Hello,

We supply small machine builders who make dispensers, test rigs and light pick-and-place stations. They keep asking us for a ready-made ball screw linear slide with 200 mm of stroke, sold without a motor. We expect to sell 3,000 a year. It is a middle-priced product: cost matters, but it must not feel like a kit.

It has to carry 70 kg lying flat and lift 35 kg when mounted upright, with the load centred on the table. With 70 kg on it, the table may not dip more than 0.1 mm in mid-travel. It should return to a position within 0.1 mm and last a million full strokes with greasing.

Customers fit their own NEMA 23 steppers: 38.1 mm pilot, M5 screws on a 47.14 mm square, an 8 mm shaft standing out 21 mm, 200 steps a turn, 2 to 3 N m holding torque. They run them up to about 500 rpm. At that speed they want at least 35 mm/s, and a full step must move the table no more than 0.03 mm. If a limit switch fails and the motor stalls the table against either end, nothing may bend or come loose.

Without the motor it must fit in 425 x 135 x 75 mm and weigh under 5 kg. It is bolted to a flat machine plate with M5 screws from above, as there is usually no access from below. Customers need somewhere to fix a sensor flag. Some will later add a sheet cover over the travel, so please leave a way to hold one.

It works indoors, dry, with light dust, at 10 to 40 °C.

We buy from the usual trade suppliers: machining and turning shops, sheet metal, foundries, extruders, plastics and rubber moulders, platers and painters, and the bearing and screw merchants.

Regards

---

I start with the screw lead, because two targets close in on it. At 500 rpm, 35 mm/s needs at least 4.2 mm a turn. A full step of 0.03 mm on a 200-step motor allows at most 6 mm. A lead of 5 mm gives 41.7 mm/s and 0.025 mm. The next stock lead, 10 mm, would step 0.05 mm.

Lifting 35 kg is 343 N. At 90 % efficiency that takes 343 × 0.005 / (2π × 0.9) = 0.30 N m, which is little for these motors. The load that sizes the frame is the stall. At 2 N m the screw pushes 2 × 2π × 0.9 / 0.005 = 2,260 N, and at 3 N m 3,390 N.

**Fitting guides, screw and motor under 75 mm**

Two plain 16 mm shafts held only at their ends would be cheap. With 343 N on each over 300 mm, they sag 343 × 300³ / (48 × 206,000 × 3,217) = 0.29 mm if the ends are free to turn, and 0.07 mm if they are held rigid. Thin end plates lie somewhere between, so 0.1 mm isn't safe. A single profile rail with the screw above it puts the axis at 11 + 28 + 14 = 53 mm or more. The upper motor screws would then sit at 53 + 23.6 = 76.6 mm, which is too high.

I therefore use two 15 mm profile rails, 76 mm apart, lying on the base for their whole length, with the screw between them. Each rail has one block. Lying flat, each block carries 687 / 2 = 343 N against a catalogue rating of about 11 kN.

The screw axis is 36 mm above the mounting face. A 57 mm motor flange reaches 28.5 mm below its axis, so 7.5 mm stays free. The table top comes to 11 + 28 + 24 = 63 mm. The motor stands in line. Folding it back beside the screw would save length that the brief doesn't ask me to save, and would add a belt.

The screw is a bought rolled 16 × 5, grade C7, with its ends machined. From 16 mm I can turn a 12 mm bearing journal and a 10 mm coupling seat and still have a shoulder. A million strokes are 40 million turns. At 343 N and a catalogue rating of about 7.6 kN, the nut's life is (7,600 / 343)³, or some 10,900 million turns.

**Holding the screw at one end only**

All thrust goes into a matched pair of 7001 angular contact bearings at the motor end. A single deep-groove bearing would add its axial play to every reversal. At the far end a 6000 bearing floats in a plain bore. Over 20 °C the aluminium base and the steel screw differ by 300 × 20 × 11×10⁻⁶ = 0.07 mm, and that has to go somewhere.

The pair sits in one bore of the motor bracket, which runs back into a spigot inside the motor plate. A cover clamps the outer rings against a shim picked to the pair's width, with 0.04 mm of nip. A lock nut and two spacers clamp the inner rings.

A slit aluminium sleeve joins the 10 mm screw end to the 8 mm motor shaft. It has no flexible element, so the motor must come to the coupling: the pilot bore is 38.2 mm, and the motor centres itself before its screws are tightened. An M4 screw clamps each shaft with about 3.7 kN. At a friction of 0.12 that holds 0.12 × 3,700 × 0.008 = 3.6 N m on the motor shaft, where an M3 at 2.1 kN would hold only 2 N m. The sleeve is 30 mm across to take the M4 heads.

**What a stalled motor does to the ends**

At the motor end the buffers push the plate outward while the screw pulls the bracket inward, so the force closes within the plate. The far end is the hard case, because there the thrust tries to tip both plates away from the base.

The far plate is pushed about 41 mm above the mounting face. Its six M5 screws sit at 6 mm and it pivots on its lower edge at 0.3 mm. At 3 N m each screw takes 3,390 × 40.7 / 5.7 / 6 = 4.0 kN. Upright, a 35 kg load driven down onto this plate adds its 343 N and makes that 4.4 kN. A class 8.8 M5 is tightened to about 6 kN, so the plate doesn't tip off the base, though the top of the joint may open slightly. With four screws the pull would be 6.0 kN each, and the plate would be on the point of lifting.

The motor plate has three M5 screws into the base, and two foot blocks brace it higher up. I estimate that this joint opens at about 5.3 kN, still to be tested.

The buffers are moulded in TPU. The nut flange and its screws stand 17.5 mm ahead of the table, so the pair at the motor end is 24 mm long and the far pair is 6 mm. The long ones are of 60 Shore D, since a longer buffer of the same grade gives more. I expect each pair to give 2 mm at most at 2 N m. At first touch there is 3.6 mm to the nearest grease nipple at the motor end and 4.75 mm to the seals at the far end. The rails are 280 mm long, so the seals stay on them: 205 mm of travel plus 60.5 mm of block is 265.5 mm. Of the 14.5 mm to spare, 4.75 mm lies at the motor end. At 3 N m either pair may give 2 × 3,390 / 2,260 = 3 mm. At the motor end that leaves the seals 1.75 mm inside the rail ends and the nipples 0.6 mm clear. Upright with the motor below, the load squeezes the buffers another 0.3 mm and leaves the nipples only 0.3 mm. That is too little to rest on an estimate: the give must be measured before release, and the 8 mm step in the long buffers deepened if it is more. Rails of 276 mm would have only 2.75 mm there, and the seals would run just past their ends.

**Getting the screw parallel without a skilled fitter**

The rails lie against milled shoulders on the base. Each end plate sits on two 5 mm dowels, and the spigot centres the bracket in its plate. One flank of the table's nut housing bears on its guide block; the other has 0.4 mm of play.

The blocks still vary in height and width, so the nut body sits in a 28.5 mm bore with 0.25 mm of float a side. It is tightened only after the screw has centred it.

**Processes at 3,000 a year**

Base and table are lengths of two 6063-T6 extrusions, with the seats milled afterwards. The motor bracket would waste most of a 60 × 60 × 62 mm block, so it is die cast in A380 and only its faces, fits and holes are cut. End plates, foot blocks and bearing cover are milled from 6061-T6 bar. Coupling, lock nut and spacers are turned. Rails, screw, bearings and fasteners are bought.

**Assembly and service**

Rails go on first, then the foot blocks and the motor plate, then the bracket with its bearings and cover. The cover's four M4 screws are driven from the inner face of the motor plate, because the bracket's front wall blocks a straight driver from the other side. The table goes on with one block and the nut, slides in from the far end, and takes its second block there. Lock nut and far plate follow. The table is then run to the motor stop and back 50 mm, and the flange screws are tightened there with a bent key. The coupling goes on last.

To change the bearings, the motor, coupling and lock nut come off and the four M4 screws come out. The bracket then draws off the journal with the pair inside. The foot blocks' lower screws are reached only from below, with the slide off the machine.

There are no cables of its own. Two M3 threads on each side of the table take a sensor flag.

**Against the brief**

- Stroke 200 mm: met, 205 mm between the buffers.
- 70 kg flat: met by calculation, load centred. 35 kg upright: thrust and torque met; the tipping moment of a load standing off the table falls on one short block per rail, as does any overhang, and is to be tested.
- Dip of 0.1 mm: to be tested. The rails are supported throughout, so it depends on the customer's plate.
- Return within 0.1 mm: to be tested.
- A million strokes: nut and guides have ample rating; the life of the 7001 pair is still to be worked out, and the whole slide is to be tested.
- 35 mm/s and 0.03 mm a step: met, 41.7 mm/s and 0.025 mm.
- NEMA 23 motor: met for the 8 × 21 mm shaft, with a 38.2 mm pilot bore, M5 threads on a 47.14 mm square and 11 mm of the shaft in the coupling.
- Stall at either end: at 3 N m the screws and the coupling hold by calculation, with up to 4.4 kN on screws tightened to 6 kN and a coupling good for 3.6 N m. Joints and buffers are to be tested; before release, both ends must be tested at that torque.
- 425 × 135 × 75 mm: met, 382 × 120 × 66 mm.
- Under 5 kg: met on an estimate of 4.2 kg, to be weighed.
- M5 from above: met, eight counterbored holes between the rails, reached by moving the table.
- Sensor flag and cover: met. Each end plate has two M5 threads in its top edge, and the table has channels for the cover's edges.
- 10 to 40 °C and dust: to be tested. The far bearing lets the screw grow. Screw and rails are open, so they rely on wipers and grease.
- Cost: not costed; suppliers' quotes for 3,000 a year are needed first.

Two more weak spots remain. The screw runs back under load and there is no brake, so with a plain stepper an upright load comes down when the current fails. It turns the screw with up to 343 × 0.005 / (2π) = 0.27 N m, so upright use needs a motor with a power-off brake. Each base is laser-marked UPRIGHT ONLY WITH A BRAKE MOTOR between its mounting holes, where whoever bolts it down has to look. The instructions in the box must say the same, and no slide may be released without both. The buyer has still to be asked whether customers will fit such motors. The bracket stands 3 mm above the table top, so a load that overhangs the table by more than 34 mm toward the motor will hit it at the end of the stroke, or by more than about 31 mm in a stall. This stays open: the instructions must give the limit, or such loads need a riser of over 3 mm.

design.py (build123d, millimetres) builds the pieces and their assembly, and ends with product, the parts list, where each made piece names the folder of its shop programs. Its other words: bodies: what moves as one, the first standing still; joins: how the copies of a body hold; joints: a tree, each at 0 in the pose drawn; stops: copies that meet at the end of a range; couples: gears, screws, belts and cables; order: each copy with the way it comes from, and how far; show: about six seconds of the product at work; carries: the load of its use; yearly: how many are made in a year; spec: the ratings, loads, sizes and flows of such a product; tools: tool points with their payload; unit: two parts of one bought reducer or screw. Part 1 of 2:

FILE: design.py
"""Open-frame ball screw linear slide, 200 stroke, for a NEMA 23 motor.

X runs along the travel toward the motor, from the middle rail screw. Z is up from the underside.
"""
import functools
import math

from build123d import *


# ---------------------------------------------------------------- threads and fasteners
PITCH = {2: 0.4, 3: 0.5, 4: 0.7, 5: 0.8, 6: 1.0}
CLEARANCE = {3: 3.4, 4: 4.5, 5: 5.5}
COUNTERBORE = {3: 6, 4: 8, 5: 9}
CAP_HEAD = {3: (5.5, 2.5), 4: (7, 3), 5: (8.5, 4)}  # ISO 4762: head diameter, key
RUN_OUT = 2.5  # pitches of tap drill under a blind thread
LEAD_IN = 0.5  # chamfer at seats, pilots and shaft ends
EDGE = 0.4  # edge break
REAM_STOCK, REAM_RUN_OUT = 0.2, 0.6  # a reamed hole is drilled so much smaller and deeper
PIN_D, PIN_L, PIN_OUT = 5, 14, 6  # ISO 2338 dowels, pressed into the end plates until they stand out 6
PIN_PRESS_D, PIN_SLIP_D, PIN_DEPTH = PIN_D - 0.02, PIN_D + 0.02, PIN_OUT + 0.5

# ---------------------------------------------------------------- layout
WIDTH = 92
SEAT_Z = 11  # rail seats
AXIS_Z = 36  # ball screw
FAR_X = -141  # inner face of the far plate
MOTOR_X = 159  # inner face of the motor plate
CARRIAGE_X = 16
RAIL_Y = 38
SIDES = (-1, 1)

# ---------------------------------------------------------------- profile rail HGR15 and block HGH15CA
RAIL_W, RAIL_H, RAIL_L = 15, 15, 280  # the end seals stay on it with the bumpers squeezed
RAIL_WAIST, RAIL_FOOT_H, RAIL_WAIST_Z = 11, 3.3, 5.5
RAIL_PITCH = 60
RAIL_SCREW_X = [RAIL_PITCH * i for i in range(-2, 3)]
RAIL_CBORE, RAIL_CBORE_DEPTH = 7.5, 5.3
BLOCK_W, BLOCK_H, BLOCK_L, BLOCK_UNDER = 34, 28, 39.5, 4.3
BLOCK_HOLES, BLOCK_THREAD = 26, 5.6
BLOCK_GAP = 0.5
CAP_L, CAP_W, CAP_TOP = 8, 33.4, 24  # the block is 60.5 over its seals and 61.4 over their screws
SEAL_T = 2.5
SEAL_SCREW_Y, SEAL_SCREW_Z, SEAL_SCREW_L, SEAL_SCREW_SINK, SEAL_THREAD = 12, 11.5, 12, 1.15, 4
BOTTOM_SEAL_W, BOTTOM_SEAL_T = 7, 0.9
NIPPLE_Z, NIPPLE_L, NIPPLE_STUD = 20, 6, 6
NIPPLE_RECESS_D, NIPPLE_SINK = 7.2, 1.8  # its hexagon lies sunk in the seal
PLUG_L = 8  # shuts the unused grease port
GUIDE_BALL = 2.8
GUIDE_ROW_Y, GUIDE_ROWS = 6.9, ((14.3, 27), (9.9, -27))  # height of each ball row and tilt of its loop
GUIDE_TURN_R = 2.4

# ---------------------------------------------------------------- base
BASE_H = SEAT_Z + 1  # the middle stands proud as a shoulder for the rails
BASE_EASE = 1.5  # the corners of the motor end are cut back, so that the plate bears in the middle, under the screw
RAIL_THREAD = 7.5
SHOULDER_Y = RAIL_Y - RAIL_W / 2
BASE_OUTLINE = [(FAR_X, WIDTH / 2), (MOTOR_X - BASE_EASE, WIDTH / 2), (MOTOR_X, SHOULDER_Y),
                (MOTOR_X, -SHOULDER_Y), (MOTOR_X - BASE_EASE, -WIDTH / 2), (FAR_X, -WIDTH / 2)]
MOUNT_Y, MOUNT_CBORE_DEPTH = 25, 5.5  # M5 from above, between the rails
MOUNT_HOLES = [(RAIL_PITCH * (i + 0.5), s * MOUNT_Y) for i in range(-2, 2) for s in SIDES]
SETTING_HOLES = [(s * 2 * RAIL_PITCH, 0) for s in SIDES]  # dowel holes in the underside, in line with the travel
END_SCREW_Z, END_THREAD = BASE_H / 2, 13  # each plate is screwed to an end of the base, on two dowels
FAR_SCREWS = [(y, END_SCREW_Z) for y in (-39, -28, -12, 12, 28, 39)]  # six hold the plate under a stall of 3 N m
MOTOR_SCREWS = [(y, END_SCREW_Z) for y in (-10, 0, 10)]
END_PINS = [(s * 20, END_SCREW_Z) for s in SIDES]

# ---------------------------------------------------------------- end plates, foot blocks, bumpers
PLATE_T, PLATE_H, PLATE_CORNER, PLATE_EDGE = 10, 58, 5, 0.8
PLATE_LIFT = 0.3  # the plates stay clear of the mounting face
PLATE_CBORE_DEPTH = 5.5
TOP_HOLE_Y, TOP_THREAD = 33, 8  # M5 for an optional cover
FOOT, FOOT_L, FOOT_Y = 15, 23, 34.5  # the foot blocks brace the motor plate against tipping
FOOT_X, FOOT_SCREW_Z = MOTOR_X - FOOT / 2, SEAT_Z + FOOT / 2
FOOT_PITCH, FOOT_THREAD, FOOT_CBORE_DEPTH = 12, 11.5, 5.2  # M5 from below
FOOT_HOLES = [(FOOT_X, s * FOOT_Y + t * FOOT_PITCH / 2) for s in SIDES for t in SIDES]
BRACE_SCREWS = [(s * FOOT_Y, FOOT_SCREW_Z) for s in SIDES]
SHOULDER_END_X = MOTOR_X - FOOT - 0.5  # clear of the foot blocks
BUMPER_D, BUMPER_Y, BUMPER_Z, BUMPER_R, BUMPER_DRAFT = 16, 34, 37, 1, 0.5
SHORT_BUMPER, LONG_BUMPER = 6, 24  # of 95 Shore A and 60 Shore D: each pair gives 3 at most under a stall of 3 N m, 3390 N
BUMPER_STEP = 8  # the lower half of a long bumper's tip stands back from the block's seal and nipple
BUMPER_SEAT_D, BUMPER_SEAT = 15.9, 5
BARB_D, BARB_L, BARB_LAND = 16.6, 2.3, 0.4
BARB_GROOVE_D, BARB_GROOVE_W = BARB_D + 0.2, BARB_L + 0.2
BUMPER_CORE_D = 6.5
SHORT_CORE, LONG_CORE = 6, 17
PEG_D, PEG_L, PEG_R = 3, 2, 5.3  # keeps the step down
PEG_HOLE_D, PEG_HOLE_DEPTH = PEG_D + 0.3, PEG_L + 0.5
PEG_HOLES = [(s * BUMPER_Y, BUMPER_Z + PEG_R) for s in SIDES]

# ---------------------------------------------------------------- carriage (z from the block faces)
TABLE_L, TABLE_W = 60, 120
TABLE_Z = SEAT_Z + BLOCK_H
PAD_H, DECK_H = 24, 17
LIP_Y, LIP_H, DECK_Y = 43, 3, 41
CHANNEL_Y, CHANNEL_Z, CHANNEL_SLOPE = 46, 12.5, 2
NUT_Z = AXIS_Z - TABLE_Z
HOUSING_Y, HOUSING_DROP, HOUSING_CORNER = RAIL_Y - BLOCK_W / 2, 19, 2  # the +Y flank is the datum edge, and bears on its block
HOUSING_PLAY = 0.4  # to the other block
FLANGE_PAD, FLANGE_PAD_HALF = 1.5, 18  # holds the nut's flange clear of the blocks' seals
STOP_PAD, STOP_PAD_Y, STOP_PAD_W, STOP_PAD_H = 5, BUMPER_Y, 18, 9  # two pads meet the short bumpers ahead of the seals
PAD_SCREW_Y, DECK_SCREW_Y = RAIL_Y + BLOCK_HOLES / 2, RAIL_Y - BLOCK_HOLES / 2
PAD_GRIP, DECK_GRIP = 17.5, 11.5  # metal under the screw heads
PAYLOAD_X, PAYLOAD_Y, PAYLOAD_THREAD = 20.5, 53, 10
DOWEL_D, DOWEL_DEPTH = 6, 6
FLAG_PITCH, FLAG_Z, FLAG_THREAD = 7, 12.5, 5  # M3 for a sensor flag
FRONT_HOLE_Y, FRONT_HOLE_Z, FRONT_THREAD = 54, 5, 7

# ---------------------------------------------------------------- ball screw SFU1605
SCREW_D, LEAD = 16, 5
BALL_D, BALL_CIRCLE_R, GROOVE_R = 3.175, 8.1, 1.65
NUT_D, NUT_L, NUT_BORE = 28, 50, 16.6
NUT_FLOAT = 0.5  # as much as its flange holes give: the nut centres on the screw before it is tightened
NUT_SEAT_D = NUT_D + NUT_FLOAT
FLANGE_D, FLANGE_T, FLANGE_FLATS, FLANGE_CIRCLE = 48, 10, 40, 38
NUT_X = CARRIAGE_X + TABLE_L / 2 + FLANGE_PAD
NUT_SCREW_ANGLES, NUT_THREAD = (45, 135, 225, 315), 11
NUT_SCREWS = [(FLANGE_CIRCLE / 2 * math.cos(math.radians(a)), FLANGE_CIRCLE / 2 * math.sin(math.radians(a))) for a in NUT_SCREW_ANGLES]
WASHER_T = 1
WIPER_D, WIPER_T = 21, 4.5
WIPER_SCREW_L, WIPER_SCREW_X = 3, (FLANGE_T - NUT_L + 2.5, FLANGE_T - 2.5)
PORT_ANGLE, PORT_DEPTH = 22.5, 6  # M6 grease port, reached over the rail
CIRCUITS, CIRCUIT_X, CIRCUIT_STEP = 4, -5.5 * LEAD, 450  # degrees along the groove between circuits
RETURN_ANGLE, RETURN_LIFT = 70, 1.7
INSERT_L, INSERT_W, INSERT_TILT = 14, 6.5, 25

# ---------------------------------------------------------------- motor bracket (x from its rear face, y and z from the axis)
BRACKET_X = MOTOR_X + PLATE_T
BRACKET_L, BRACKET_SIDE, BRACKET_EDGE = 62, 60, 1
REAR_WALL, FRONT_WALL = 7, 7.5
WING_X, WING_Y = 43, 23.5
STEP_X, STEP_Z, LEDGE_X, LEDGE_Z = 17, -13.5, 22, -18
SADDLE_X, SADDLE_Y, SADDLE_Z = 22, 22, -11
MOTOR_PILOT, MOTOR_SQUARE, MOTOR_THREAD = 38.1, 47.14, 11.5  # NEMA 23
PILOT_D = MOTOR_PILOT + 0.1  # the motor centres on the rigid coupling before its screws are tightened
MOTOR_HOLES = [(s * MOTOR_SQUARE / 2, t * MOTOR_SQUARE / 2) for s in SIDES for t in SIDES]
SMALL_HOLE_D, SMALL_HOLE_DEPTH = 3.3, 7
SMALL_HOLES = [(s * 26, t * 16.5) for s in SIDES for t in SIDES]
SPARE_HOLE_D, SPARE_HOLES = 4, [(s * 12, 22) for s in SIDES]
POCKET_RIB, POCKET_RIM, POCKET_RING_R, POCKET_SPOKE, POCKET_BOSS_R, POCKET_CORNER = 2, 1.8, 22.3, 1, 5.3, 0.9
UPPER_POCKET, LOWER_POCKET, REAR_POCKET = (5, 4), (32, 1.3), (25, 1.7)  # depth and draft
MOTOR_LEAD, SMALL_LEAD = (3.6, 7.5), (2.8, 7)  # cored leads for the drills: diameter and depth
RECESS_Y, RECESS_W, RECESSES = 24.5, 5.5, ((5, 50, 8.5), (45, 53, 16))  # from, to, depth: they core the lower corners
SPIGOT_D, SPIGOT_L, SPIGOT_PLAY = 33, 10.5, 0.04
CLOCK_PIN_Y, CLOCK_PIN_Z = 24, -17.5  # the dowel that clocks the bracket on its spigot
OUTER_DRAFT, INNER_DRAFT, CAST_R, CAST_STOCK = 0.7, 1.5, 1, 0.5
PARTING_Z = -BRACKET_SIDE / 2 + BRACKET_EDGE

# ---------------------------------------------------------------- bearings and the ends of the screw
FIXED_BEARING = (12, 28, 8)  # 7001, a matched pair back to back: bore, outside, width
FAR_BEARING = (10, 26, 8)  # 6000
JOURNAL_D, SEAT_D, BEARING_W = FIXED_BEARING
RING_CLEAR_D = 24  # shoulders touch the outer rings only
COVER_HUB_D, COVER_W, COVER_H, COVER_T, COVER_R, COVER_BLEND, COVER_BORE = 32, 50, 22, 4, 4.5, 6, 20
COVER_RECESS, COVER_PLAY = 1, 0.1  # the second bearing stands out of its seat and centres the cover
COVER_SCREWS = [(s * 20.5, t * 6.5) for s in SIDES for t in SIDES]
BOSS_D, BOSS_H = 7, 3
BRACKET_CBORE, BRACKET_CBORE_DEPTH = 7.5, 3
COVER_X = BRACKET_X + REAR_WALL
BEARING_X = COVER_X + COVER_RECESS - 2 * BEARING_W
SHIM_BORE, SHIM_T, NIP = 20, 0.2, 0.04  # shim and outer rings are longer than their room by the nip
SHIM_STOCK = (0.1, 0.15, 0.2, 0.25, 0.3)  # DIN 988; one or two are picked to the pair's width, and make up 0.1 to 0.6 in steps of 0.05
SEAT_FLOOR_X = BEARING_X - SHIM_T + NIP
SPACER_D, SPACER_BORE, SPACER_L = 16.5, 12.1, 3.5
SHOULDER_X = BEARING_X - SPACER_L
LOCK_NUT_X = BEARING_X + 2 * BEARING_W + SPACER_L
LOCK_NUT_D, LOCK_NUT_L, LOCK_NUT_FLATS, LOCK_NUT_COLLAR, LOCK_PITCH = 22, 8, 19, 3.5, 1  # flats and length of an RN12 bearing nut
THREAD_X = LOCK_NUT_X - 2 * LOCK_PITCH
K5 = 0.01  # oversize of the far journal
G6 = 0.01  # undersize of the fixed journal: it slides into its bearings, and the lock nut clamps them
SLIP = 0.02  # undersize of the coupling seat and the nut's body
SET_SCREW_L, SET_SCREW_ANGLES = 3, (-45, 45)
SET_TIP_D, SET_TIP_L = 2.2, 1  # a brass tip beds into the thread and spares its crests
COUPLING_X, COUPLING_D, COUPLING_L = LOCK_NUT_X + LOCK_NUT_L + 0.5, 30, 32
COUPLING_BORE, MOTOR_SHAFT_D, COUPLING_SEAT = 10, 8, 15  # for the 8 x 21 shaft of NEMA 23 steppers of 2 to 3 N m
SLIT, CLAMP_Z, CLAMP_HEAD_Y = 1, 9, -4
CLAMP_X = (COUPLING_L / 4, 3 * COUPLING_L / 4)
COUPLING_ANGLE = 32
FAR_JOURNAL_L, CIRCLIP_T, CIRCLIP_GROOVE_D, CIRCLIP_GROOVE_W = PLATE_T, 1, 9.6, 1.1  # DIN 471; the journal ends flush with the plate

FAR_STOP = FAR_X + SHORT_BUMPER + STOP_PAD + TABLE_L / 2 - CARRIAGE_X
MOTOR_STOP = MOTOR_X - LONG_BUMPER - TABLE_L / 2 - CARRIAGE_X

DOWN = (Align.CENTER, Align.CENTER, Align.MAX)
UP = (Align.CENTER, Align.CENTER, Align.MIN)


# ================================================================ features
def slope(degrees):
    return math.tan(math.radians(degrees))


def facing(way, *points):
    """Places on a face whose outward direction is way."""
    return [Plane(origin=point, z_dir=way).location for point in points]


def hole(diameter, depth):
    Cylinder(diameter / 2, depth, align=DOWN, mode=Mode.SUBTRACT)


def seat(diameter, depth, lead_in=LEAD_IN):
    """A bore with a chamfered mouth."""
    hole(diameter, depth)
    Cone(diameter / 2, diameter / 2 + lead_in, lead_in, align=DOWN, mode=Mode.SUBTRACT)


def drill_point(diameter, depth, angle):
    with Locations((0, 0, -depth)):
        Cone(0, diameter / 2, diameter / 2 / slope(angle / 2), align=DOWN, mode=Mode.SUBTRACT)


def tapped_hole(size, depth, blind=True):
    seat(size, depth, EDGE / 2)
    if blind:
        hole(size - PITCH[size], depth + RUN_OUT * PITCH[size])


def dowel_hole(diameter, depth):
    """Blind and reamed."""
    seat(diameter, depth, EDGE)
    hole(round(diameter - REAM_STOCK, 1), depth + REAM_RUN_OUT)


def screw_hole(size, depth, head_depth, head_d=None):
    hole(CLEARANCE[size], depth)
    hole(head_d or COUNTERBORE[size], head_depth)


def turned(outline):
    """A half section (x, radius), to be revolved about X."""
    with BuildSketch() as half:
        Polygon(*outline, align=None)
    return half.sketch


def sleeve(x0, x1, bore, outside, inner=EDGE, outer=EDGE):
    """The half section of a ring with chamfered edges."""
    r, big = bore / 2, outside / 2
    return turned([(x0, r + inner), (x0 + inner, r), (x1 - inner, r), (x1, r + inner),
                   (x1, big - outer), (x1 - outer, big), (x0 + outer, big), (x0, big - outer)])


def both_sides(half):
    """A whole outline from its +Y half."""
    return half + [(-y, z) for y, z in reversed(half)]


# ================================================================ frame
def make_base():
    with BuildPart() as base:
        with BuildSketch():
            Polygon(*BASE_OUTLINE[::-1], align=None)
        extrude(amount=SEAT_Z)
        with BuildSketch(Plane.YZ.offset(FAR_X)):
            Rectangle(2 * SHOULDER_Y, BASE_H, align=(Align.CENTER, Align.MIN))
        extrude(amount=SHOULDER_END_X - FAR_X)
        with Locations(*[(x, s * RAIL_Y, SEAT_Z) for x in RAIL_SCREW_X for s in SIDES]):
            tapped_hole(4, RAIL_THREAD)
        with Locations(*[(x, y, BASE_H) for x, y in MOUNT_HOLES]):
            screw_hole(5, BASE_H, MOUNT_CBORE_DEPTH)
        with Locations(*facing((0, 0, -1), *[(x, y, 0) for x, y in SETTING_HOLES])):
            dowel_hole(DOWEL_D, DOWEL_DEPTH)  # H7 for ISO 2338 dowels
        with Locations(*facing((0, 0, -1), *[(x, y, 0) for x, y in FOOT_HOLES])):
            screw_hole(5, SEAT_Z, FOOT_CBORE_DEPTH)
        for out, x, screws in ((-1, FAR_X, FAR_SCREWS), (1, MOTOR_X, MOTOR_SCREWS)):
            with Locations(*facing((out, 0, 0), *[(x, y, z) for y, z in screws])):
                tapped_hole(5, END_THREAD)
            with Locations(*facing((out, 0, 0), *[(x, y, z) for y, z in END_PINS])):
                seat(PIN_SLIP_D, PIN_DEPTH, EDGE)
                drill_point(PIN_D - REAM_STOCK, PIN_DEPTH, 118)
    return base.part


PLATE_OUTLINE = both_sides([(WIDTH / 2, PLATE_LIFT), (WIDTH / 2, PLATE_H - PLATE_CORNER), (WIDTH / 2 - PLATE_CORNER, PLATE_H)])


def plate_blank(out):
    """What both end plates share. The inner face lies at x = 0; out is the side of the outer face."""
    with BuildPart() as blank:
        with BuildSketch(Plane.YZ):
            Polygon(*PLATE_OUTLINE, align=None)
        extrude(amount=out * PLATE_T)
        chamfer([edge for face in blank.faces().filter_by(Axis.X) for edge in face.edges().sort_by(Axis.Z)[1:]], PLATE_EDGE)
        with Locations(*facing((-out, 0, 0), *[(0, y, z) for y, z in END_PINS])):
            seat(PIN_PRESS_D, PLATE_T, EDGE)
        with Locations(*facing((-out, 0, 0), *[(0, s * BUMPER_Y, BUMPER_Z) for s in SIDES])):
            seat(BUMPER_SEAT_D, BUMPER_SEAT)
            with Locations((0, 0, BARB_GROOVE_W - BUMPER_SEAT)):
                hole(BARB_GROOVE_D, BARB_GROOVE_W)
        with Locations(*[(out * PLATE_T / 2, s * TOP_HOLE_Y, PLATE_H) for s in SIDES]):
            tapped_hole(5, TOP_THREAD)
    return blank.part


def make_far_plate():
    with BuildPart() as plate:
        add(plate_blank(-1))
        with Locations(*facing((1, 0, 0), (0, 0, AXIS_Z))):
            seat(FAR_BEARING[1], PLATE_T)  # H7 for the 6000 bearing, which floats in it
        with Locations(*facing((-1, 0, 0), *[(-PLATE_T, y, z) for y, z in FAR_SCREWS])):
            screw_hole(5, PLATE_T, PLATE_CBORE_DEPTH)
    return plate.part


def make_motor_plate():
    with BuildPart() as plate:
        add(plate_blank(1))
        with Locations(*facing((1, 0, 0), (PLATE_T, 0, AXIS_Z))):
            seat(SPIGOT_D, PLATE_T)
        with Locations(*facing((1, 0, 0), (PLATE_T, CLOCK_PIN_Y, AXIS_Z + CLOCK_PIN_Z))):
            seat(PIN_PRESS_D, PLATE_T, EDGE)
        with Locations(*facing((-1, 0, 0), *[(0, y, AXIS_Z + z) for y, z in COVER_SCREWS])):
            screw_hole(4, PLATE_T, BRACKET_CBORE_DEPTH, BRACKET_CBORE)
        with Locations(*facing((1, 0, 0), *[(PLATE_T, y, z) for y, z in MOTOR_SCREWS + BRACE_SCREWS])):
            screw_hole(5, PLATE_T, PLATE_CBORE_DEPTH)
        with Locations(*facing((-1, 0, 0), *[(BUMPER_SEAT, y, z) for y, z in PEG_HOLES])):
            hole(PEG_HOLE_D, PEG_HOLE_DEPTH)
    return plate.part


def make_foot_block():
    with BuildPart() as block:
        Box(FOOT, FOOT_L, FOOT, align=UP)
        chamfer([edge for face in block.faces().filter_by(Axis.Z) for edge in face.edges()], EDGE)
        with Locations(*facing((1, 0, 0), (FOOT / 2, 0, FOOT / 2))):
            tapped_hole(5, FOOT, blind=False)
        with Locations(*facing((0, 0, -1), *[(0, s * FOOT_PITCH / 2, 0) for s in SIDES])):
            tapped_hole(5, FOOT_THREAD)
    return block.part


def bumper_blank(length, core_depth):
    """A polyurethane buffer along Z. Its plug lies under z = 0, is cored from there, and ends in a barb that snaps into the plate."""
    with BuildPart() as blank:
        with BuildSketch():
            Circle(BUMPER_D / 2)
        extrude(amount=length, taper=BUMPER_DRAFT)
        fillet(blank.edges().sort_by(Axis.Z)[-1], BUMPER_R)
        Cylinder(BUMPER_D / 2, BUMPER_SEAT - BARB_L, align=DOWN)
        with Locations((0, 0, BARB_L - BUMPER_SEAT)):
            Cylinder(BARB_D / 2, BARB_LAND, align=DOWN)
        with Locations((0, 0, -BUMPER_SEAT)):
            Cone(BUMPER_SEAT_D / 2 - LEAD_IN, BARB_D / 2, BARB_L - BARB_LAND, align=UP)
        with BuildSketch(Plane.XY.offset(-BUMPER_SEAT)):
            Circle(BUMPER_CORE_D / 2)
        extrude(amount=core_depth, taper=INNER_DRAFT, mode=Mode.SUBTRACT)
    return blank.part


def make_short_bumper():
    with BuildPart() as bumper:
        add(bumper_blank(SHORT_BUMPER, SHORT_CORE))
    return bumper.part


def make_long_bumper():
    """Its +X half points up, and meets the table."""
    foot, lean = LONG_BUMPER - BUMPER_STEP, BUMPER_STEP * slope(INNER_DRAFT)
    with BuildPart() as bumper:
        add(bumper_blank(LONG_BUMPER, LONG_CORE))
        with BuildSketch(Plane.XZ) as step:
            Polygon((-BUMPER_D, foot), (-lean, foot), (0, LONG_BUMPER), (0, LONG_BUMPER + 1), (-BUMPER_D, LONG_BUMPER + 1), align=None)
            fillet(step.vertices().sort_by_distance((0, foot))[0], 1.5 * BUMPER_R)
        extrude(amount=BUMPER_D, both=True, mode=Mode.SUBTRACT)
        with BuildSketch(Plane.XY.offset(-BUMPER_SEAT)):
            with Locations((PEG_R, 0)):
                Circle(PEG_D / 2)
        extrude(amount=-PEG_L, taper=2 * INNER_DRAFT)
    return bumper.part


# ================================================================ carriage
def carriage_outline(stock=0.0):
    """The extruded section, with channels for the edges of an optional cover; stock lies on the faces that are milled."""
    half, foot, top = TABLE_W / 2, NUT_Z - HOUSING_DROP, PAD_H + stock
    flank, lip = HOUSING_Y + stock, PAD_H - LIP_H
    return both_sides([
        (HOUSING_Y - HOUSING_CORNER, foot), (flank, foot + HOUSING_CORNER + stock), (flank, -stock),
        (half - LEAD_IN - stock, -stock), (half, LEAD_IN), (half, PAD_H - LEAD_IN), (half - LEAD_IN - stock, top),
        (LIP_Y + LEAD_IN + stock, top), (LIP_Y, PAD_H - LEAD_IN), (LIP_Y, lip), (CHANNEL_Y, lip - CHANNEL_SLOPE),
        (CHANNEL_Y, CHANNEL_Z), (LIP_Y, CHANNEL_Z), (LIP_Y, DECK_H - CHANNEL_SLOPE), (DECK_Y, DECK_H)])


def four(x, y):
    return [(s * x, t * y) for s in SIDES for t in SIDES]


PAD_SCREWS, DECK_SCREWS = four(BLOCK_HOLES / 2, PAD_SCREW_Y), four(BLOCK_HOLES / 2, DECK_SCREW_Y)
PAYLOAD_HOLES, DOWEL_HOLES = four(PAYLOAD_X, PAYLOAD_Y), [(0, s * PAYLOAD_Y) for s in SIDES]


def make_carriage():
    end, flange, foot = TABLE_L / 2, TABLE_L / 2 + FLANGE_PAD, NUT_Z - HOUSING_DROP
    with BuildPart() as carriage:
        with BuildSketch(Plane.YZ):
            Polygon(*carriage_outline(), align=None)
        extrude(amount=end, both=True)
        with Locations((0, HOUSING_PLAY - HOUSING_Y, 0)):
            Box(TABLE_L, HOUSING_PLAY, -foot, align=(Align.CENTER, Align.MAX, Align.MAX), mode=Mode.SUBTRACT)
        with Locations((end, 0, foot)):
            Box(FLANGE_PAD, 2 * FLANGE_PAD_HALF, HOUSING_DROP + FLANGE_PAD_HALF, align=(Align.MIN, Align.CENTER, Align.MIN))
        with Locations(*[(-end, s * STOP_PAD_Y, 0) for s in SIDES]):
            Box(STOP_PAD, STOP_PAD_W, STOP_PAD_H, align=(Align.MAX, Align.CENTER, Align.MIN))
        with Locations(*facing((1, 0, 0), (flange, 0, NUT_Z))):
            seat(NUT_SEAT_D, TABLE_L + FLANGE_PAD)  # clears the 28 body of the SFU1605 nut
        with Locations(*facing((1, 0, 0), *[(flange, y, NUT_Z + z) for y, z in NUT_SCREWS])):
            tapped_hole(5, NUT_THREAD)
        with Locations(*facing((1, 0, 0), (end, FRONT_HOLE_Y, FRONT_HOLE_Z))):
            tapped_hole(4, FRONT_THREAD)
        with Locations(*[(x, y, PAD_H) for x, y in PAD_SCREWS]):
            screw_hole(4, PAD_H, PAD_H - PAD_GRIP)
        with Locations(*[(x, y, DECK_H) for x, y in DECK_SCREWS]):
            screw_hole(4, DECK_H, DECK_H - DECK_GRIP)
        with Locations(*[(x, y, PAD_H) for x, y in PAYLOAD_HOLES]):
            tapped_hole(5, PAYLOAD_THREAD)
        with Locations(*[(x, y, PAD_H) for x, y in DOWEL_HOLES]):
            dowel_hole(DOWEL_D, DOWEL_DEPTH)  # H7 for ISO 2338 dowels
        for side in SIDES:
            with Locations(*facing((0, side, 0), *[(s * FLAG_PITCH / 2, side * TABLE_W / 2, FLAG_Z) for s in SIDES])):
                tapped_hole(3, FLAG_THREAD)
    return carriage.part


# ================================================================ motor bracket
def face_pockets(plane, side):
    """The two cored pockets above (side 1) or below (side -1) the pilot, on an end face."""
    top = BRACKET_SIDE / 2 - POCKET_RIM
    with BuildSketch(plane) as pockets:
        Polygon(*[(side * y, side * z) for y, z in ((0, POCKET_SPOKE), (top - POCKET_SPOKE, top), (POCKET_SPOKE - top, top))], align=None)
        Rectangle(MOTOR_SQUARE, BRACKET_SIDE, mode=Mode.INTERSECT)
        Rectangle(POCKET_RIB, BRACKET_SIDE, mode=Mode.SUBTRACT)
        Circle(POCKET_RING_R, mode=Mode.SUBTRACT)
        with Locations(*MOTOR_HOLES):
            Circle(POCKET_BOSS_R, mode=Mode.SUBTRACT)
        fillet(pockets.vertices(), POCKET_CORNER)
    return pockets.sketch


def bracket_saddle():
    """The floor under the coupling. It runs on level from the step, over the rear pockets, and then rises to the edges of the trough."""
    lean, half = slope(INNER_DRAFT), BRACKET_SIDE / 2
    foot, rim = SADDLE_Y + lean * (SADDLE_Z - LEDGE_Z), SADDLE_Y + 2 * CAST_R
    with BuildPart() as saddle:
        with BuildSketch(Plane.YZ) as end_view:
            Polygon(*both_sides([(rim, -half), (rim, LEDGE_Z - 0.2), (foot, LEDGE_Z), (SADDLE_Y, SADDLE_Z)]), align=None)
            fillet(end_view.vertices().group_by(Axis.Y)[2], CAST_R)
        extrude(amount=BRACKET_L)
        with BuildSketch(Plane.XZ) as side_view:
            Polygon((0, STEP_Z), (SADDLE_X, STEP_Z), (SADDLE_X - lean * STEP_Z, 0), (0, 0), align=None)
            fillet(side_view.vertices().sort_by_distance((SADDLE_X, STEP_Z))[0], CAST_R)
        extrude(amount=half, both=True, mode=Mode.SUBTRACT)
    return saddle.part


def bracket_window():
    """The room between the two walls: open above and at both sides, with a step, two ledges and a saddle below."""
    top, half = BRACKET_SIDE / 2 + 2, BRACKET_SIDE / 2 + 2
    lean, rear = slope(INNER_DRAFT), REAR_WALL + 0.6 * CAST_STOCK
    with BuildPart() as window:
        with BuildSketch(Plane.XZ) as side_view:
            Polygon((rear, top), (rear + slope(OUTER_DRAFT) * (top - STEP_Z), STEP_Z), (STEP_X, STEP_Z), (LEDGE_X, LEDGE_Z),
                    (WING_X - lean * (top - LEDGE_Z), LEDGE_Z), (WING_X, top), align=None)
            fillet(side_view.vertices().filter_by_position(Axis.X, STEP_X, WING_X - 1), CAST_R)
        extrude(amount=half, both=True)
        add(bracket_saddle(), mode=Mode.SUBTRACT)
        with BuildSketch(Plane.XY.offset(top)):
            with Locations((BRACKET_L - FRONT_WALL + CAST_STOCK, 0)):
                RectangleRounded(BRACKET_L / 2, 2 * WING_Y + 1, 2 * CAST_R + 0.5, align=(Align.MAX, Align.CENTER))
        extrude(amount=SADDLE_Z - top, taper=INNER_DRAFT)
    return window.part


def bracket_block():
    """The drafted outside of the casting, with stock on both end faces."""
    half = BRACKET_SIDE / 2
    foot = half + slope(OUTER_DRAFT) * half
    head = half - slope(OUTER_DRAFT) * half
    with BuildPart() as block:
        with BuildSketch(Plane.YZ.offset(-CAST_STOCK)) as end_view:
            Polygon(*both_sides([(foot - BRACKET_EDGE, -half), (foot, PARTING_Z), (head, half)]), align=None)
            fillet(end_view.vertices().group_by(Axis.Y)[-1], BRACKET_EDGE)
        extrude(amount=BRACKET_L + 2 * CAST_STOCK)
    return block.part


def front_cores():
    """What the slide at the motor end forms: pilot and trough, bearing seat, four pockets, eight leads."""
    front, wall = BRACKET_L + CAST_STOCK, REAR_WALL + 0.6 * CAST_STOCK
    pilot, bearing, floor = PILOT_D / 2 - CAST_STOCK / 2, SEAT_D / 2 - CAST_STOCK / 2, SEAT_FLOOR_X - BRACKET_X + CAST_STOCK
    with BuildPart() as cores:
        revolve(turned([(front, 0), (front, pilot), (wall, pilot - slope(OUTER_DRAFT) * (front - wall)), (wall, bearing),
                        (floor, bearing - slope(INNER_DRAFT) * (wall - floor)), (floor, 0)]), Axis.X)
        for side, (depth, draft) in ((1, UPPER_POCKET), (-1, LOWER_POCKET)):
            extrude(face_pockets(Plane.YZ.offset(front), side), -depth - CAST_STOCK, taper=draft)
        for holes, (diameter, depth) in ((MOTOR_HOLES, MOTOR_LEAD), (SMALL_HOLES, SMALL_LEAD)):
            with BuildSketch(Plane.YZ.offset(front)):
                with Locations(*holes):
                    Circle(diameter / 2)
            extrude(amount=-depth, taper=2 * INNER_DRAFT)
    return cores.part


def rear_cores():
    """What the slide at the rear forms: the shaft opening and two pockets."""
    tip, floor = -SPIGOT_L - CAST_STOCK, SEAT_FLOOR_X - BRACKET_X + CAST_STOCK
    with BuildPart() as cores:
        with Locations(*facing((1, 0, 0), (tip, 0, 0))):
            Cone(RING_CLEAR_D / 2 - CAST_STOCK, RING_CLEAR_D / 2 - CAST_STOCK - 0.2, floor - tip, align=UP)
        extrude(face_pockets(Plane.YZ.offset(-CAST_STOCK), -1), REAR_POCKET[0] + CAST_STOCK, taper=REAR_POCKET[1])
    return cores.part


def bracket_recesses():
    with BuildPart() as recesses:
        for start, end, depth in RECESSES:
            with BuildSketch(Plane.XY.offset(-BRACKET_SIDE / 2)):
                with Locations(*[((start + end) / 2, s * RECESS_Y) for s in SIDES]):
                    RectangleRounded(end - start, RECESS_W, 1.5 * CAST_R)
            extrude(amount=depth, taper=2 * INNER_DRAFT)
    return recesses.part


@functools.cache
def bracket_casting():
    """The bracket as it leaves the die."""
    with BuildPart() as casting:
        add(bracket_block())
        with Locations(*facing((-1, 0, 0), (-CAST_STOCK, 0, 0))):
            Cone(SPIGOT_D / 2 + 1.5 * CAST_STOCK, SPIGOT_D / 2 + CAST_STOCK / 2, SPIGOT_L, align=UP)
        for room in (bracket_window(), front_cores(), rear_cores(), bracket_recesses()):
            add(room, mode=Mode.SUBTRACT)
    return casting.part


def make_motor_bracket():
    spigot, reach = (SPIGOT_D - SPIGOT_PLAY) / 2, BRACKET_SIDE
    with BuildPart() as bracket:
        add(bracket_casting())
        # rear face, spigot and motor face
        revolve(turned([(-SPIGOT_L, 0), (-SPIGOT_L, spigot - LEAD_IN), (LEAD_IN - SPIGOT_L, spigot), (0, spigot), (0, reach),
                        (BRACKET_L, reach), (BRACKET_L, 0)]), Axis.X, mode=Mode.INTERSECT)
        # seat of the bearing cover
        with Locations((REAR_WALL, 0, STEP_Z)):
            Box(2 * CAST_STOCK, 2 * reach, reach, align=(Align.MIN, Align.CENTER, Align.MIN), mode=Mode.SUBTRACT)
        with Locations(*facing((1, 0, 0), (BRACKET_L, 0, 0))):
            seat(PILOT_D, BRACKET_L - REAR_WALL)
            hole(RING_CLEAR_D, BRACKET_L + SPIGOT_L)
        with Locations(*facing((1, 0, 0), (REAR_WALL, 0, 0))):
            seat(SEAT_D, COVER_X - SEAT_FLOOR_X)  # H7 for the 7001 pair
        with Locations(*facing((1, 0, 0), *[(BRACKET_L, y, z) for y, z in MOTOR_HOLES])):
            tapped_hole(5, MOTOR_THREAD)
            drill_point(5 - PITCH[5], MOTOR_THREAD + RUN_OUT * PITCH[5], 140)
        with Locations(*facing((1, 0, 0), *[(BRACKET_L, y, z) for y, z in SMALL_HOLES])):
            hole(SMALL_HOLE_D, SMALL_HOLE_DEPTH)
        with Locations(*facing((-1, 0, 0), *[(0, y, z) for y, z in COVER_SCREWS])):
            hole(CLEARANCE[4], REAR_WALL)
        with Locations(*facing((-1, 0, 0), *[(0, y, z) for y, z in SPARE_HOLES])):
            hole(SPARE_HOLE_D, REAR_WALL)
        with Locations(*facing((-1, 0, 0), (0, CLOCK_PIN_Y, CLOCK_PIN_Z))):
            dowel_hole(PIN_SLIP_D, PIN_DEPTH)
    return bracket.part


def cover_outline():
    with BuildSketch() as outline:
        RectangleRounded(COVER_W, COVER_H, COVER_R)
        Circle(COVER_HUB_D / 2)
        fillet(outline.vertices().filter_by_position(Axis.X, 1 - COVER_HUB_D / 2, COVER_HUB_D / 2 - 1), COVER_BLEND)
    return outline.sketch


def make_bearing_cover():
    """Its recess goes over the second bearing, and nips both outer rings as the screws draw its wings down on the wall."""
    with BuildPart() as cover:
        extrude(cover_outline(), COVER_T)
        with Locations(*[(x, y, COVER_T) for x, y in COVER_SCREWS]):
            Cylinder(BOSS_D / 2, BOSS_H, align=UP)
        chamfer(cover.edges().group_by(Axis.Z)[-1], EDGE)
        with Locations(*facing((0, 0, -1), (0, 0, 0))):
            seat(SEAT_D + COVER_PLAY, COVER_RECESS, EDGE)
            hole(COVER_BORE, COVER_T)
        with Locations(*[(x, y, COVER_T + BOSS_H) for x, y in COVER_SCREWS]):
            tapped_hole(4, COVER_T + BOSS_H, blind=False)
    return cover.part


# ================================================================ what turns with the screw
def make_spacer():
    with BuildPart() as spacer:
        revolve(sleeve(0, SPACER_L, SPACER_BORE, SPACER_D, EDGE / 2, EDGE / 2), Axis.X)
    return spacer.part


def set_screw_way(angle):
    return Vector(0, -math.sin(math.radians(angle)), math.cos(math.radians(angle)))


def make_lock_nut():
    with BuildPart() as nut:
        revolve(sleeve(0, LOCK_NUT_L, JOURNAL_D, LOCK_NUT_D, EDGE / 2, LEAD_IN), Axis.X)  # M12 x 1
        with BuildSketch(Plane.YZ.offset(LOCK_NUT_COLLAR)):
            Circle(LOCK_NUT_D)
            Rectangle(LOCK_NUT_FLATS, LOCK_NUT_FLATS, mode=Mode.SUBTRACT)
        extrude(amount=LOCK_NUT_L, mode=Mode.SUBTRACT)
        for way in map(set_screw_way, SET_SCREW_ANGLES):
            with Locations(*facing(way, way * (LOCK_NUT_D / 2) + (LOCK_NUT_L / 2, 0, 0))):
                hole(3, LOCK_NUT_D / 2)
    return nut.part


def make_coupling():
    """A slit sleeve. A cross cut parts its two jaws, so that each screw clamps its own shaft."""
    big, small, outside, step = COUPLING_BORE / 2, MOTOR_SHAFT_D / 2, COUPLING_D / 2, COUPLING_L / 2
    with BuildPart() as coupling:
        revolve(turned([(0, big + EDGE), (EDGE, big), (step, big), (step, small), (COUPLING_L - EDGE, small), (COUPLING_L, small + EDGE),
                        (COUPLING_L, outside - LEAD_IN), (COUPLING_L - LEAD_IN, outside), (LEAD_IN, outside), (0, outside - LEAD_IN)]), Axis.X)
        Box(COUPLING_L, SLIT, COUPLING_D, align=(Align.MIN, Align.CENTER, Align.MIN), mode=Mode.SUBTRACT)
        with Locations((step, 0, 0)):
            Box(SLIT, COUPLING_D, COUPLING_D, align=(Align.CENTER, Align.MAX, Align.CENTER), mode=Mode.SUBTRACT)
        with Locations(*facing((0, -1, 0), *[(x, -outside, CLAMP_Z) for x in CLAMP_X])):
            screw_hole(4, outside, outside + CLAMP_HEAD_Y)
            hole(4, COUPLING_D)
    return coupling.part


# ================================================================ bought: linear guide
def ball_row(loop, diameter):
    """Balls nose to tail round a closed loop, drawn as one piece."""
    count = math.ceil(loop.length / (0.98 * diameter))
    with BuildPart() as row:
        with Locations(*[loop @ (i / count) for i in range(count)]):
            Sphere(diameter / 2, rotation=(20, 35, 0))
    return row.part


def rail_section(gap=0.0, grooved=True):
    """The rail's outline, or with a gap the opening that passes over it."""
    half, waist, lower_row = RAIL_W / 2 + gap, RAIL_WAIST / 2 + gap, GUIDE_ROWS[1][0]
    with BuildSketch(Plane.YZ) as section:
        Polygon(*both_sides([(half - EDGE, 0), (half, EDGE), (half, RAIL_FOOT_H + gap), (waist, RAIL_WAIST_Z + gap), (waist, lower_row - gap),
                             (half, lower_row - gap), (half, RAIL_H + gap)]), align=None)
        if grooved:
            with Locations(*[(s * GUIDE_ROW_Y, z) for s in SIDES for z, _ in GUIDE_ROWS]):
                Circle(GUIDE_BALL / 2 + 0.04 - gap, mode=Mode.SUBTRACT)
    return section.sketch


def make_rail():
    with BuildPart() as rail:
        extrude(rail_section(), RAIL_L / 2, both=True)
        with BuildSketch(Plane.XZ) as side_view:
            Rectangle(RAIL_L, RAIL_H, align=(Align.CENTER, Align.MIN))
            chamfer(side_view.vertices().group_by(Axis.Y)[-1], EDGE)  # leads the seals on
        extrude(amount=RAIL_W, both=True, mode=Mode.INTERSECT)
        with Locations(*[(x, 0, RAIL_H) for x in RAIL_SCREW_X]):
            screw_hole(4, RAIL_H, RAIL_CBORE_DEPTH, RAIL_CBORE)
    return rail.part


# each loop's own X runs along the rail, and its Y from the loaded row to the return bore
GUIDE_LOOPS = [Pos(0, s * GUIDE_ROW_Y, z) * Rot(tilt if s > 0 else 180 - tilt, 0, 0) * Pos(0, GUIDE_TURN_R, 0) for s in SIDES for z, tilt in GUIDE_ROWS]
SEAL_SCREWS = [(s * SEAL_SCREW_Y, SEAL_SCREW_Z) for s in SIDES]


def make_guide_balls():
    with BuildSketch() as track:
        SlotCenterToCenter(BLOCK_L, 2 * GUIDE_TURN_R)
    return ball_row(track.wire(), GUIDE_BALL)


def make_guide_block():
    with BuildPart() as block:
        with BuildSketch(Plane.YZ) as section:
            with Locations((0, BLOCK_UNDER)):
                Rectangle(BLOCK_W, BLOCK_H - BLOCK_UNDER, align=(Align.CENTER, Align.MIN))
                chamfer(section.vertices(), LEAD_IN)
                Rectangle(RAIL_W + 2 * BOTTOM_SEAL_W, 2 * BOTTOM_SEAL_T, mode=Mode.SUBTRACT)
            with Locations(*[(s * BLOCK_W / 7, BLOCK_H) for s in SIDES]):
                Rectangle(BLOCK_W / 6, LEAD_IN, mode=Mode.SUBTRACT)
            bores = [(loop * Pos(0, s * GUIDE_TURN_R, 0)).position for loop in GUIDE_LOOPS for s in SIDES]
            with Locations(*[(bore.Y, bore.Z) for bore in bores]):
                Circle(GUIDE_BALL / 2 + 0.04, mode=Mode.SUBTRACT)
        extrude(amount=BLOCK_L / 2, both=True)
        extrude(rail_section(BLOCK_GAP, grooved=False), BLOCK_L, both=True, mode=Mode.SUBTRACT)
        with Locations(*[(x, y, BLOCK_H) for x, y in four(BLOCK_HOLES / 2, BLOCK_HOLES / 2)]):
            hole(4, BLOCK_THREAD)
        for end in SIDES:
            with Locations(*facing((end, 0, 0), *[(end * BLOCK_L / 2, y, z) for y, z in SEAL_SCREWS])):
                hole(2, SEAL_THREAD)
    return block.part


def cap_section(x):
    with BuildSketch(Plane.YZ.offset(x)) as section:
        with Locations((0, BLOCK_UNDER)):
            RectangleRounded(CAP_W, CAP_TOP - BLOCK_UNDER, 1.2, align=(Align.CENTER, Align.MIN))
        with Locations(*SEAL_SCREWS):
            Circle(1, mode=Mode.SUBTRACT)
        with Locations((0, NIPPLE_Z)):
            Circle(2, mode=Mode.SUBTRACT)
    return section.sketch


def make_end_cap():
    """It turns the balls from the loaded rows into the return bores."""
    with BuildPart() as cap:
        extrude(cap_section(BLOCK_L / 2), CAP_L)
        extrude(rail_section(BLOCK_GAP, grooved=False), BLOCK_L, mode=Mode.SUBTRACT)
        with Locations(*[loop * Pos(BLOCK_L / 2, 0, 0) * Rot(0, 0, 180) for loop in GUIDE_LOOPS]):
            Torus(GUIDE_TURN_R, GUIDE_BALL / 2 + 0.1, mode=Mode.SUBTRACT)
        with Locations(*[(BLOCK_L / 2 + CAP_L / 2, s * CAP_W / 2, (BLOCK_UNDER + CAP_TOP) / 2) for s in SIDES]):
            Box(CAP_L / 2, 1, 0.7 * (CAP_TOP - BLOCK_UNDER), mode=Mode.SUBTRACT)
    return cap.part


SEAL_FACE_X = BLOCK_L / 2 + CAP_L + SEAL_T


def make_end_seal():
    with BuildPart() as seal:
        extrude(cap_section(SEAL_FACE_X), -SEAL_T)
        extrude(rail_section(0.1), BLOCK_L, mode=Mode.SUBTRACT)
        with Locations(*facing((1, 0, 0), *[(SEAL_FACE_X, y, z) for y, z in SEAL_SCREWS])):
            hole(5, SEAL_SCREW_SINK)
        with Locations(*facing((1, 0, 0), (SEAL_FACE_X, 0, NIPPLE_Z))):
            hole(NIPPLE_RECESS_D, NIPPLE_SINK)
    return seal.part


def make_bottom_seal():
    with BuildPart() as seal:
        with Locations((0, RAIL_W / 2 + BOTTOM_SEAL_W, BLOCK_UNDER)):
            Box(BLOCK_L, 2 * BOTTOM_SEAL_W - 5, BOTTOM_SEAL_T, align=(Align.CENTER, Align.MAX, Align.MIN))
        extrude(rail_section(0.1), BLOCK_L, both=True, mode=Mode.SUBTRACT)
    return seal.part


def make_seal_screw():
    with BuildPart() as screw:
        Cylinder(2, 1.6, align=UP)
        fillet(screw.edges().sort_by(Axis.Z)[-1], 0.9)
        Cylinder(1, SEAL_SCREW_L, align=DOWN)
        with Locations((0, 0, 1.6)):
            Box(2.2, 0.5, 1, align=DOWN, mode=Mode.SUBTRACT)
            Box(0.5, 2.2, 1, align=DOWN, mode=Mode.SUBTRACT)
    return screw.part


def make_grease_nipple():
    """M4, with a ball head."""
    with BuildPart() as nipple:
        with BuildSketch():
            RegularPolygon(3, 6, major_radius=False)
        extrude(amount=1.8)
        Cylinder(2, NIPPLE_STUD, align=DOWN)
        Cylinder(1.7, NIPPLE_L - 2, align=UP)
        with Locations((0, 0, NIPPLE_L - 1.8)):
            Sphere(2.4, arc_size1=-50, arc_size2=48, align=None)
        Cylinder(0.7, 3 * NIPPLE_L, mode=Mode.SUBTRACT)
    return nipple.part


# ================================================================ bought: ball screw
def groove_turn():
    """One right-hand turn of the ball groove about X, starting on +Y at x = 0."""
    with BuildPart() as turn:
        with BuildLine() as path:
            Helix(LEAD, LEAD, BALL_CIRCLE_R)
        with BuildSketch(Plane.XZ):
            with Locations((BALL_CIRCLE_R, 0)):
                Circle(GROOVE_R)
        sweep(path=path.line, is_frenet=True)
    return turn.part.moved(Plane.YZ.location)


def make_ball_screw():
    """Rolled, grade C7, supplied with its ends machined. Its X is that of the slide."""
    far, journal, crest, tail = (FAR_BEARING[0] + K5) / 2, (JOURNAL_D - G6) / 2, JOURNAL_D / 2, (COUPLING_BORE - SLIP) / 2
    start, end, clip = FAR_X - FAR_JOURNAL_L, COUPLING_X + COUPLING_SEAT, FAR_X - FAR_BEARING[2]
    first = NUT_X - LEAD * math.ceil((NUT_X - FAR_X + GROOVE_R) / LEAD)
    turn = groove_turn()
    with BuildPart() as screw:
        revolve(turned([(FAR_X, 0), (FAR_X, SCREW_D / 2 - 1), (FAR_X + 1, SCREW_D / 2), (SHOULDER_X - LEAD_IN, SCREW_D / 2),
                        (SHOULDER_X, SCREW_D / 2 - LEAD_IN), (SHOULDER_X, 0)]), Axis.X)
        for i in range(math.ceil((SHOULDER_X + GROOVE_R - first) / LEAD)):
            add(turn.moved(Pos(first + i * LEAD, 0, 0)), mode=Mode.SUBTRACT, clean=False)
        revolve(turned([(start, 0), (start, far - 0.3), (start + 0.3, far), (clip - CIRCLIP_GROOVE_W, far), (clip - CIRCLIP_GROOVE_W, CIRCLIP_GROOVE_D / 2),
                        (clip, CIRCLIP_GROOVE_D / 2), (clip, far), (FAR_X, far), (FAR_X, 0)]), Axis.X, clean=False)
        revolve(turned([(SHOULDER_X, 0), (SHOULDER_X, journal), (THREAD_X - LEAD_IN, journal), (THREAD_X, crest), (COUPLING_X - LEAD_IN, crest),
                        (COUPLING_X, crest - LEAD_IN), (COUPLING_X, tail), (end - LEAD_IN, tail), (end, tail - LEAD_IN), (end, 0)]), Axis.X, clean=False)
    return screw.part


def circuit_point(angle):
    """A ball's centre in a circuit about X. Round angle 0 the insert lifts it over the crest and sets it back one lead."""
    angle = (angle + 180) % 360 - 180
    share = min(max(angle / RETURN_ANGLE + 0.5, 0), 1)
    back = share * share * (3 - 2 * share)
    radius = BALL_CIRCLE_R + RETURN_LIFT * math.sqrt(math.sin(math.pi * back) if 0 < back < 1 else 0)
    return Vector(LEAD * (angle / 360 + 0.5 - back), radius * math.cos(math.radians(angle)), radius * math.sin(math.radians(angle)))


CIRCUIT_PLACES = [Pos(CIRCUIT_X + i * LEAD * CIRCUIT_STEP / 360, 0, 0) * Rot(i * CIRCUIT_STEP, 0, 0) for i in range(CIRCUITS)]


def make_nut_balls():
    with BuildLine() as loop:
        Spline(*[circuit_point(a) for a in range(0, 360, 5)], periodic=True)
    return ball_row(loop.edge(), BALL_D)


def insert_pocket():
    with BuildPart() as pocket:
        with BuildSketch(Plane.XZ):
            SlotOverall(INSERT_L, INSERT_W, rotation=90 + INSERT_TILT)
        extrude(amount=-NUT_D)
    return pocket.part

def return_channel():
    with BuildPart() as channel:
        with BuildLine() as path:
            Spline(*[circuit_point(a) for a in range(-RETURN_ANGLE // 2 - 25, RETURN_ANGLE // 2 + 26, 15)])
        with BuildSketch(Plane(path.line @ 0, z_dir=path.line % 0)):
            Circle(GROOVE_R + 0.15)
        sweep(path=path.line)
    return channel.part


def make_return_insert():
    with BuildPart() as insert:
        revolve(turned([(-INSERT_L, NUT_BORE / 2), (INSERT_L, NUT_BORE / 2), (INSERT_L, NUT_D / 2 - LEAD_IN), (-INSERT_L, NUT_D / 2 - LEAD_IN)]), Axis.X)
        add(insert_pocket(), mode=Mode.INTERSECT)
        add(return_channel(), mode=Mode.SUBTRACT)
    return insert.part


PORT_WAY = Vector(0, math.cos(math.radians(PORT_ANGLE)), math.sin(math.radians(PORT_ANGLE)))
PORT_AT = PORT_WAY * (FLANGE_D / 2) + (FLANGE_T / 2, 0, 0)


def make_ball_nut():
    """x = 0 is the face of the flange that bears on the carriage."""
    body, tail, bore, wiper, rim = (NUT_D - SLIP) / 2, FLANGE_T - NUT_L, NUT_BORE / 2, WIPER_D / 2, FLANGE_D / 2
    turn, pocket = groove_turn(), insert_pocket()
    with BuildPart() as nut:
        revolve(turned([(tail, wiper), (tail + WIPER_T, wiper), (tail + WIPER_T, bore), (FLANGE_T - WIPER_T, bore), (FLANGE_T - WIPER_T, wiper),
                        (FLANGE_T, wiper), (FLANGE_T, rim - LEAD_IN), (FLANGE_T - LEAD_IN, rim), (0, rim), (0, body), (tail + LEAD_IN, body),
                        (tail, body - LEAD_IN)]), Axis.X)
        Box(2 * NUT_L, 2 * FLANGE_D, FLANGE_FLATS, mode=Mode.INTERSECT)
        with Locations(*facing((1, 0, 0), *[(FLANGE_T, y, z) for y, z in NUT_SCREWS + [(s * FLANGE_CIRCLE / 2, 0) for s in SIDES]])):
            hole(CLEARANCE[5], FLANGE_T)
        with Locations(*facing(PORT_WAY, PORT_AT)):
            hole(6, PORT_DEPTH)
            hole(2, rim)
        with Locations(*facing((0, 0, -1), *[(x, 0, -rim) for x in WIPER_SCREW_X])):
            hole(3, rim)
        for x in range(tail, FLANGE_T, LEAD):
            add(turn.moved(Pos(x, 0, 0)), mode=Mode.SUBTRACT, clean=False)
        for place in CIRCUIT_PLACES:
            add(pocket.moved(place), mode=Mode.SUBTRACT, clean=False)
    return nut.part


def make_wiper():
    with BuildPart() as wiper:
        revolve(sleeve(0, WIPER_T, NUT_BORE, WIPER_D, EDGE, EDGE / 2), Axis.X)
    return wiper.part


# ================================================================ bought: bearings, along X from x = 0
def raceway(bearing):
    """Radius of the ball circle, and the ball's diameter."""
    bore, outside, _ = bearing
    return (bore + outside) / 4, 0.28 * (outside - bore)


def bearing_ring(bearing, outer):
    bore, outside, width = bearing
    middle, ball = raceway(bearing)
    with BuildPart() as ring:
        revolve(sleeve(0, width, *((2 * middle + 0.65 * ball, outside) if outer else (bore, 2 * middle - 0.65 * ball)), 0.2, 0.2), Axis.X)
        with Locations(*facing((1, 0, 0), (width / 2, 0, 0))):
            Torus(middle, ball / 2 + 0.02, mode=Mode.SUBTRACT)
    return ring.part


def bearing_balls(bearing):
    """The balls in their cage."""
    middle, ball = raceway(bearing)
    with BuildPart() as balls:
        with Locations(Plane.YZ.offset(bearing[2] / 2)):
            Cylinder(middle + 0.6, 1)
            Cylinder(middle - 0.6, 1, mode=Mode.SUBTRACT)
            with PolarLocations(middle, 8, start_angle=22.5):
                Sphere(ball / 2)
    return balls.part


SEAL_INSET, BEARING_SEAL_T = 0.3, 0.8


def bearing_seal(bearing):
    middle, ball = raceway(bearing)
    with BuildPart() as seal:
        revolve(sleeve(0, BEARING_SEAL_T, 2 * middle - 0.65 * ball + 0.1, 2 * middle + 0.65 * ball, 0.2, 0.1), Axis.X)
    return seal.part


def make_fixed_outer_ring():
    return bearing_ring(FIXED_BEARING, outer=True)


def make_fixed_inner_ring():
    return bearing_ring(FIXED_BEARING, outer=False)


def make_fixed_balls():
    return bearing_balls(FIXED_BEARING)


def make_fixed_seal():
    return bearing_seal(FIXED_BEARING)


def make_far_outer_ring():
    return bearing_ring(FAR_BEARING, outer=True)


def make_far_inner_ring():
    return bearing_ring(FAR_BEARING, outer=False)


def make_far_balls():
    return bearing_balls(FAR_BEARING)


def make_far_seal():
    return bearing_seal(FAR_BEARING)


# ================================================================ bought: fasteners
def make_circlip():
    """DIN 471 10 x 1."""
    with BuildPart() as clip:
        with BuildSketch(Plane.YZ):
            with Locations((0, -0.3)):
                Circle(6.3)
            with Locations((0, 6.2)):
                RectangleRounded(7, 3.8, 1.4)
                Rectangle(1, 6, mode=Mode.SUBTRACT)
            Circle(CIRCLIP_GROOVE_D / 2, mode=Mode.SUBTRACT)
            with Locations((-2, 6.5), (2, 6.5)):
                Circle(0.75, mode=Mode.SUBTRACT)
        extrude(amount=-CIRCLIP_T)
    return clip.part


def make_cap_screw(size, length):
    head, key = CAP_HEAD[size]
    with BuildPart() as screw:
        Cylinder(head / 2, size, align=UP)
        chamfer(screw.edges().sort_by(Axis.Z)[-1], size / 10)
        Cylinder(size / 2, length, align=DOWN)
        chamfer(screw.edges().sort_by(Axis.Z)[0], 0.12 * size)
        with BuildSketch(Plane.XY.offset(size)):
            RegularPolygon(key / 2, 6, major_radius=False)
        extrude(amount=-0.55 * size, mode=Mode.SUBTRACT)
    return screw.part


def make_set_screw(size, length):
    with BuildPart() as screw:
        Cylinder(size / 2, length, align=DOWN)
        chamfer(screw.edges().sort_by(Axis.Z)[0], 0.12 * size)
        with BuildSketch():
            RegularPolygon(size / 4, 6, major_radius=False)
        extrude(amount=-0.39 * length, mode=Mode.SUBTRACT)
    return screw.part


def make_set_screw_tip():
    with BuildPart() as tip:
        Cylinder(SET_TIP_D / 2, SET_TIP_L, align=UP)
    return tip.part


def make_dowel():
    with BuildPart() as dowel:
        Cylinder(PIN_D / 2, PIN_L, align=UP)
        chamfer(dowel.edges().filter_by(GeomType.CIRCLE), LEAD_IN)
    return dowel.part


def make_shim():
    with BuildPart() as shim:
        Cylinder((SEAT_D - COVER_PLAY) / 2, SHIM_T, align=UP)
        Cylinder(SHIM_BORE / 2, SHIM_T, align=UP, mode=Mode.SUBTRACT)
    return shim.part


def make_washer():
    """ISO 7092 M5, small series."""
    with BuildPart() as washer:
        Cylinder(4.5, WASHER_T, align=UP)
        Cylinder(2.65, WASHER_T, align=UP, mode=Mode.SUBTRACT)
    return washer.part


# ================================================================ assembly
def on_axis(x):
    return Pos(x, 0, AXIS_Z)


if __name__ == "__main__":
    rail, foot_block, short_bumper, long_bumper, spacer = make_rail(), make_foot_block(), make_short_bumper(), make_long_bumper(), make_spacer()
    guide_block, guide_balls, end_cap, end_seal = make_guide_block(), make_guide_balls(), make_end_cap(), make_end_seal()
    bottom_seal, seal_screw, nipple = make_bottom_seal(), make_seal_screw(), make_grease_nipple()
    nut_balls, insert, wiper, washer = make_nut_balls(), make_return_insert(), make_wiper(), make_washer()
    outer_ring, inner_ring, fixed_balls, fixed_seal, far_seal = make_fixed_outer_ring(), make_fixed_inner_ring(), make_fixed_balls(), make_fixed_seal(), make_far_seal()
    m4x12, m4x16, m4x20, m4x22 = make_cap_screw(4, 12), make_cap_screw(4, 16), make_cap_screw(4, 20), make_cap_screw(4, 22)
    m5x16, m5x20, dowel, set_tip = make_cap_screw(5, 16), make_cap_screw(5, 20), make_dowel(), make_set_screw_tip()
    set_screw, wiper_screw, plug = make_set_screw(3, SET_SCREW_L), make_set_screw(3, WIPER_SCREW_L), make_set_screw(4, PLUG_L)

    to_motor, to_far = Rot(0, 90, 0), Rot(0, -90, 0)  # turn a piece's Z toward that end
    table, nut = Pos(CARRIAGE_X, 0, TABLE_Z), on_axis(NUT_X)
    blocks = [Pos(CARRIAGE_X, s * RAIL_Y, SEAT_Z) for s in SIDES]
    block_ends = [block * Rot(0, 0, turn) for block in blocks for turn in (0, 180)]
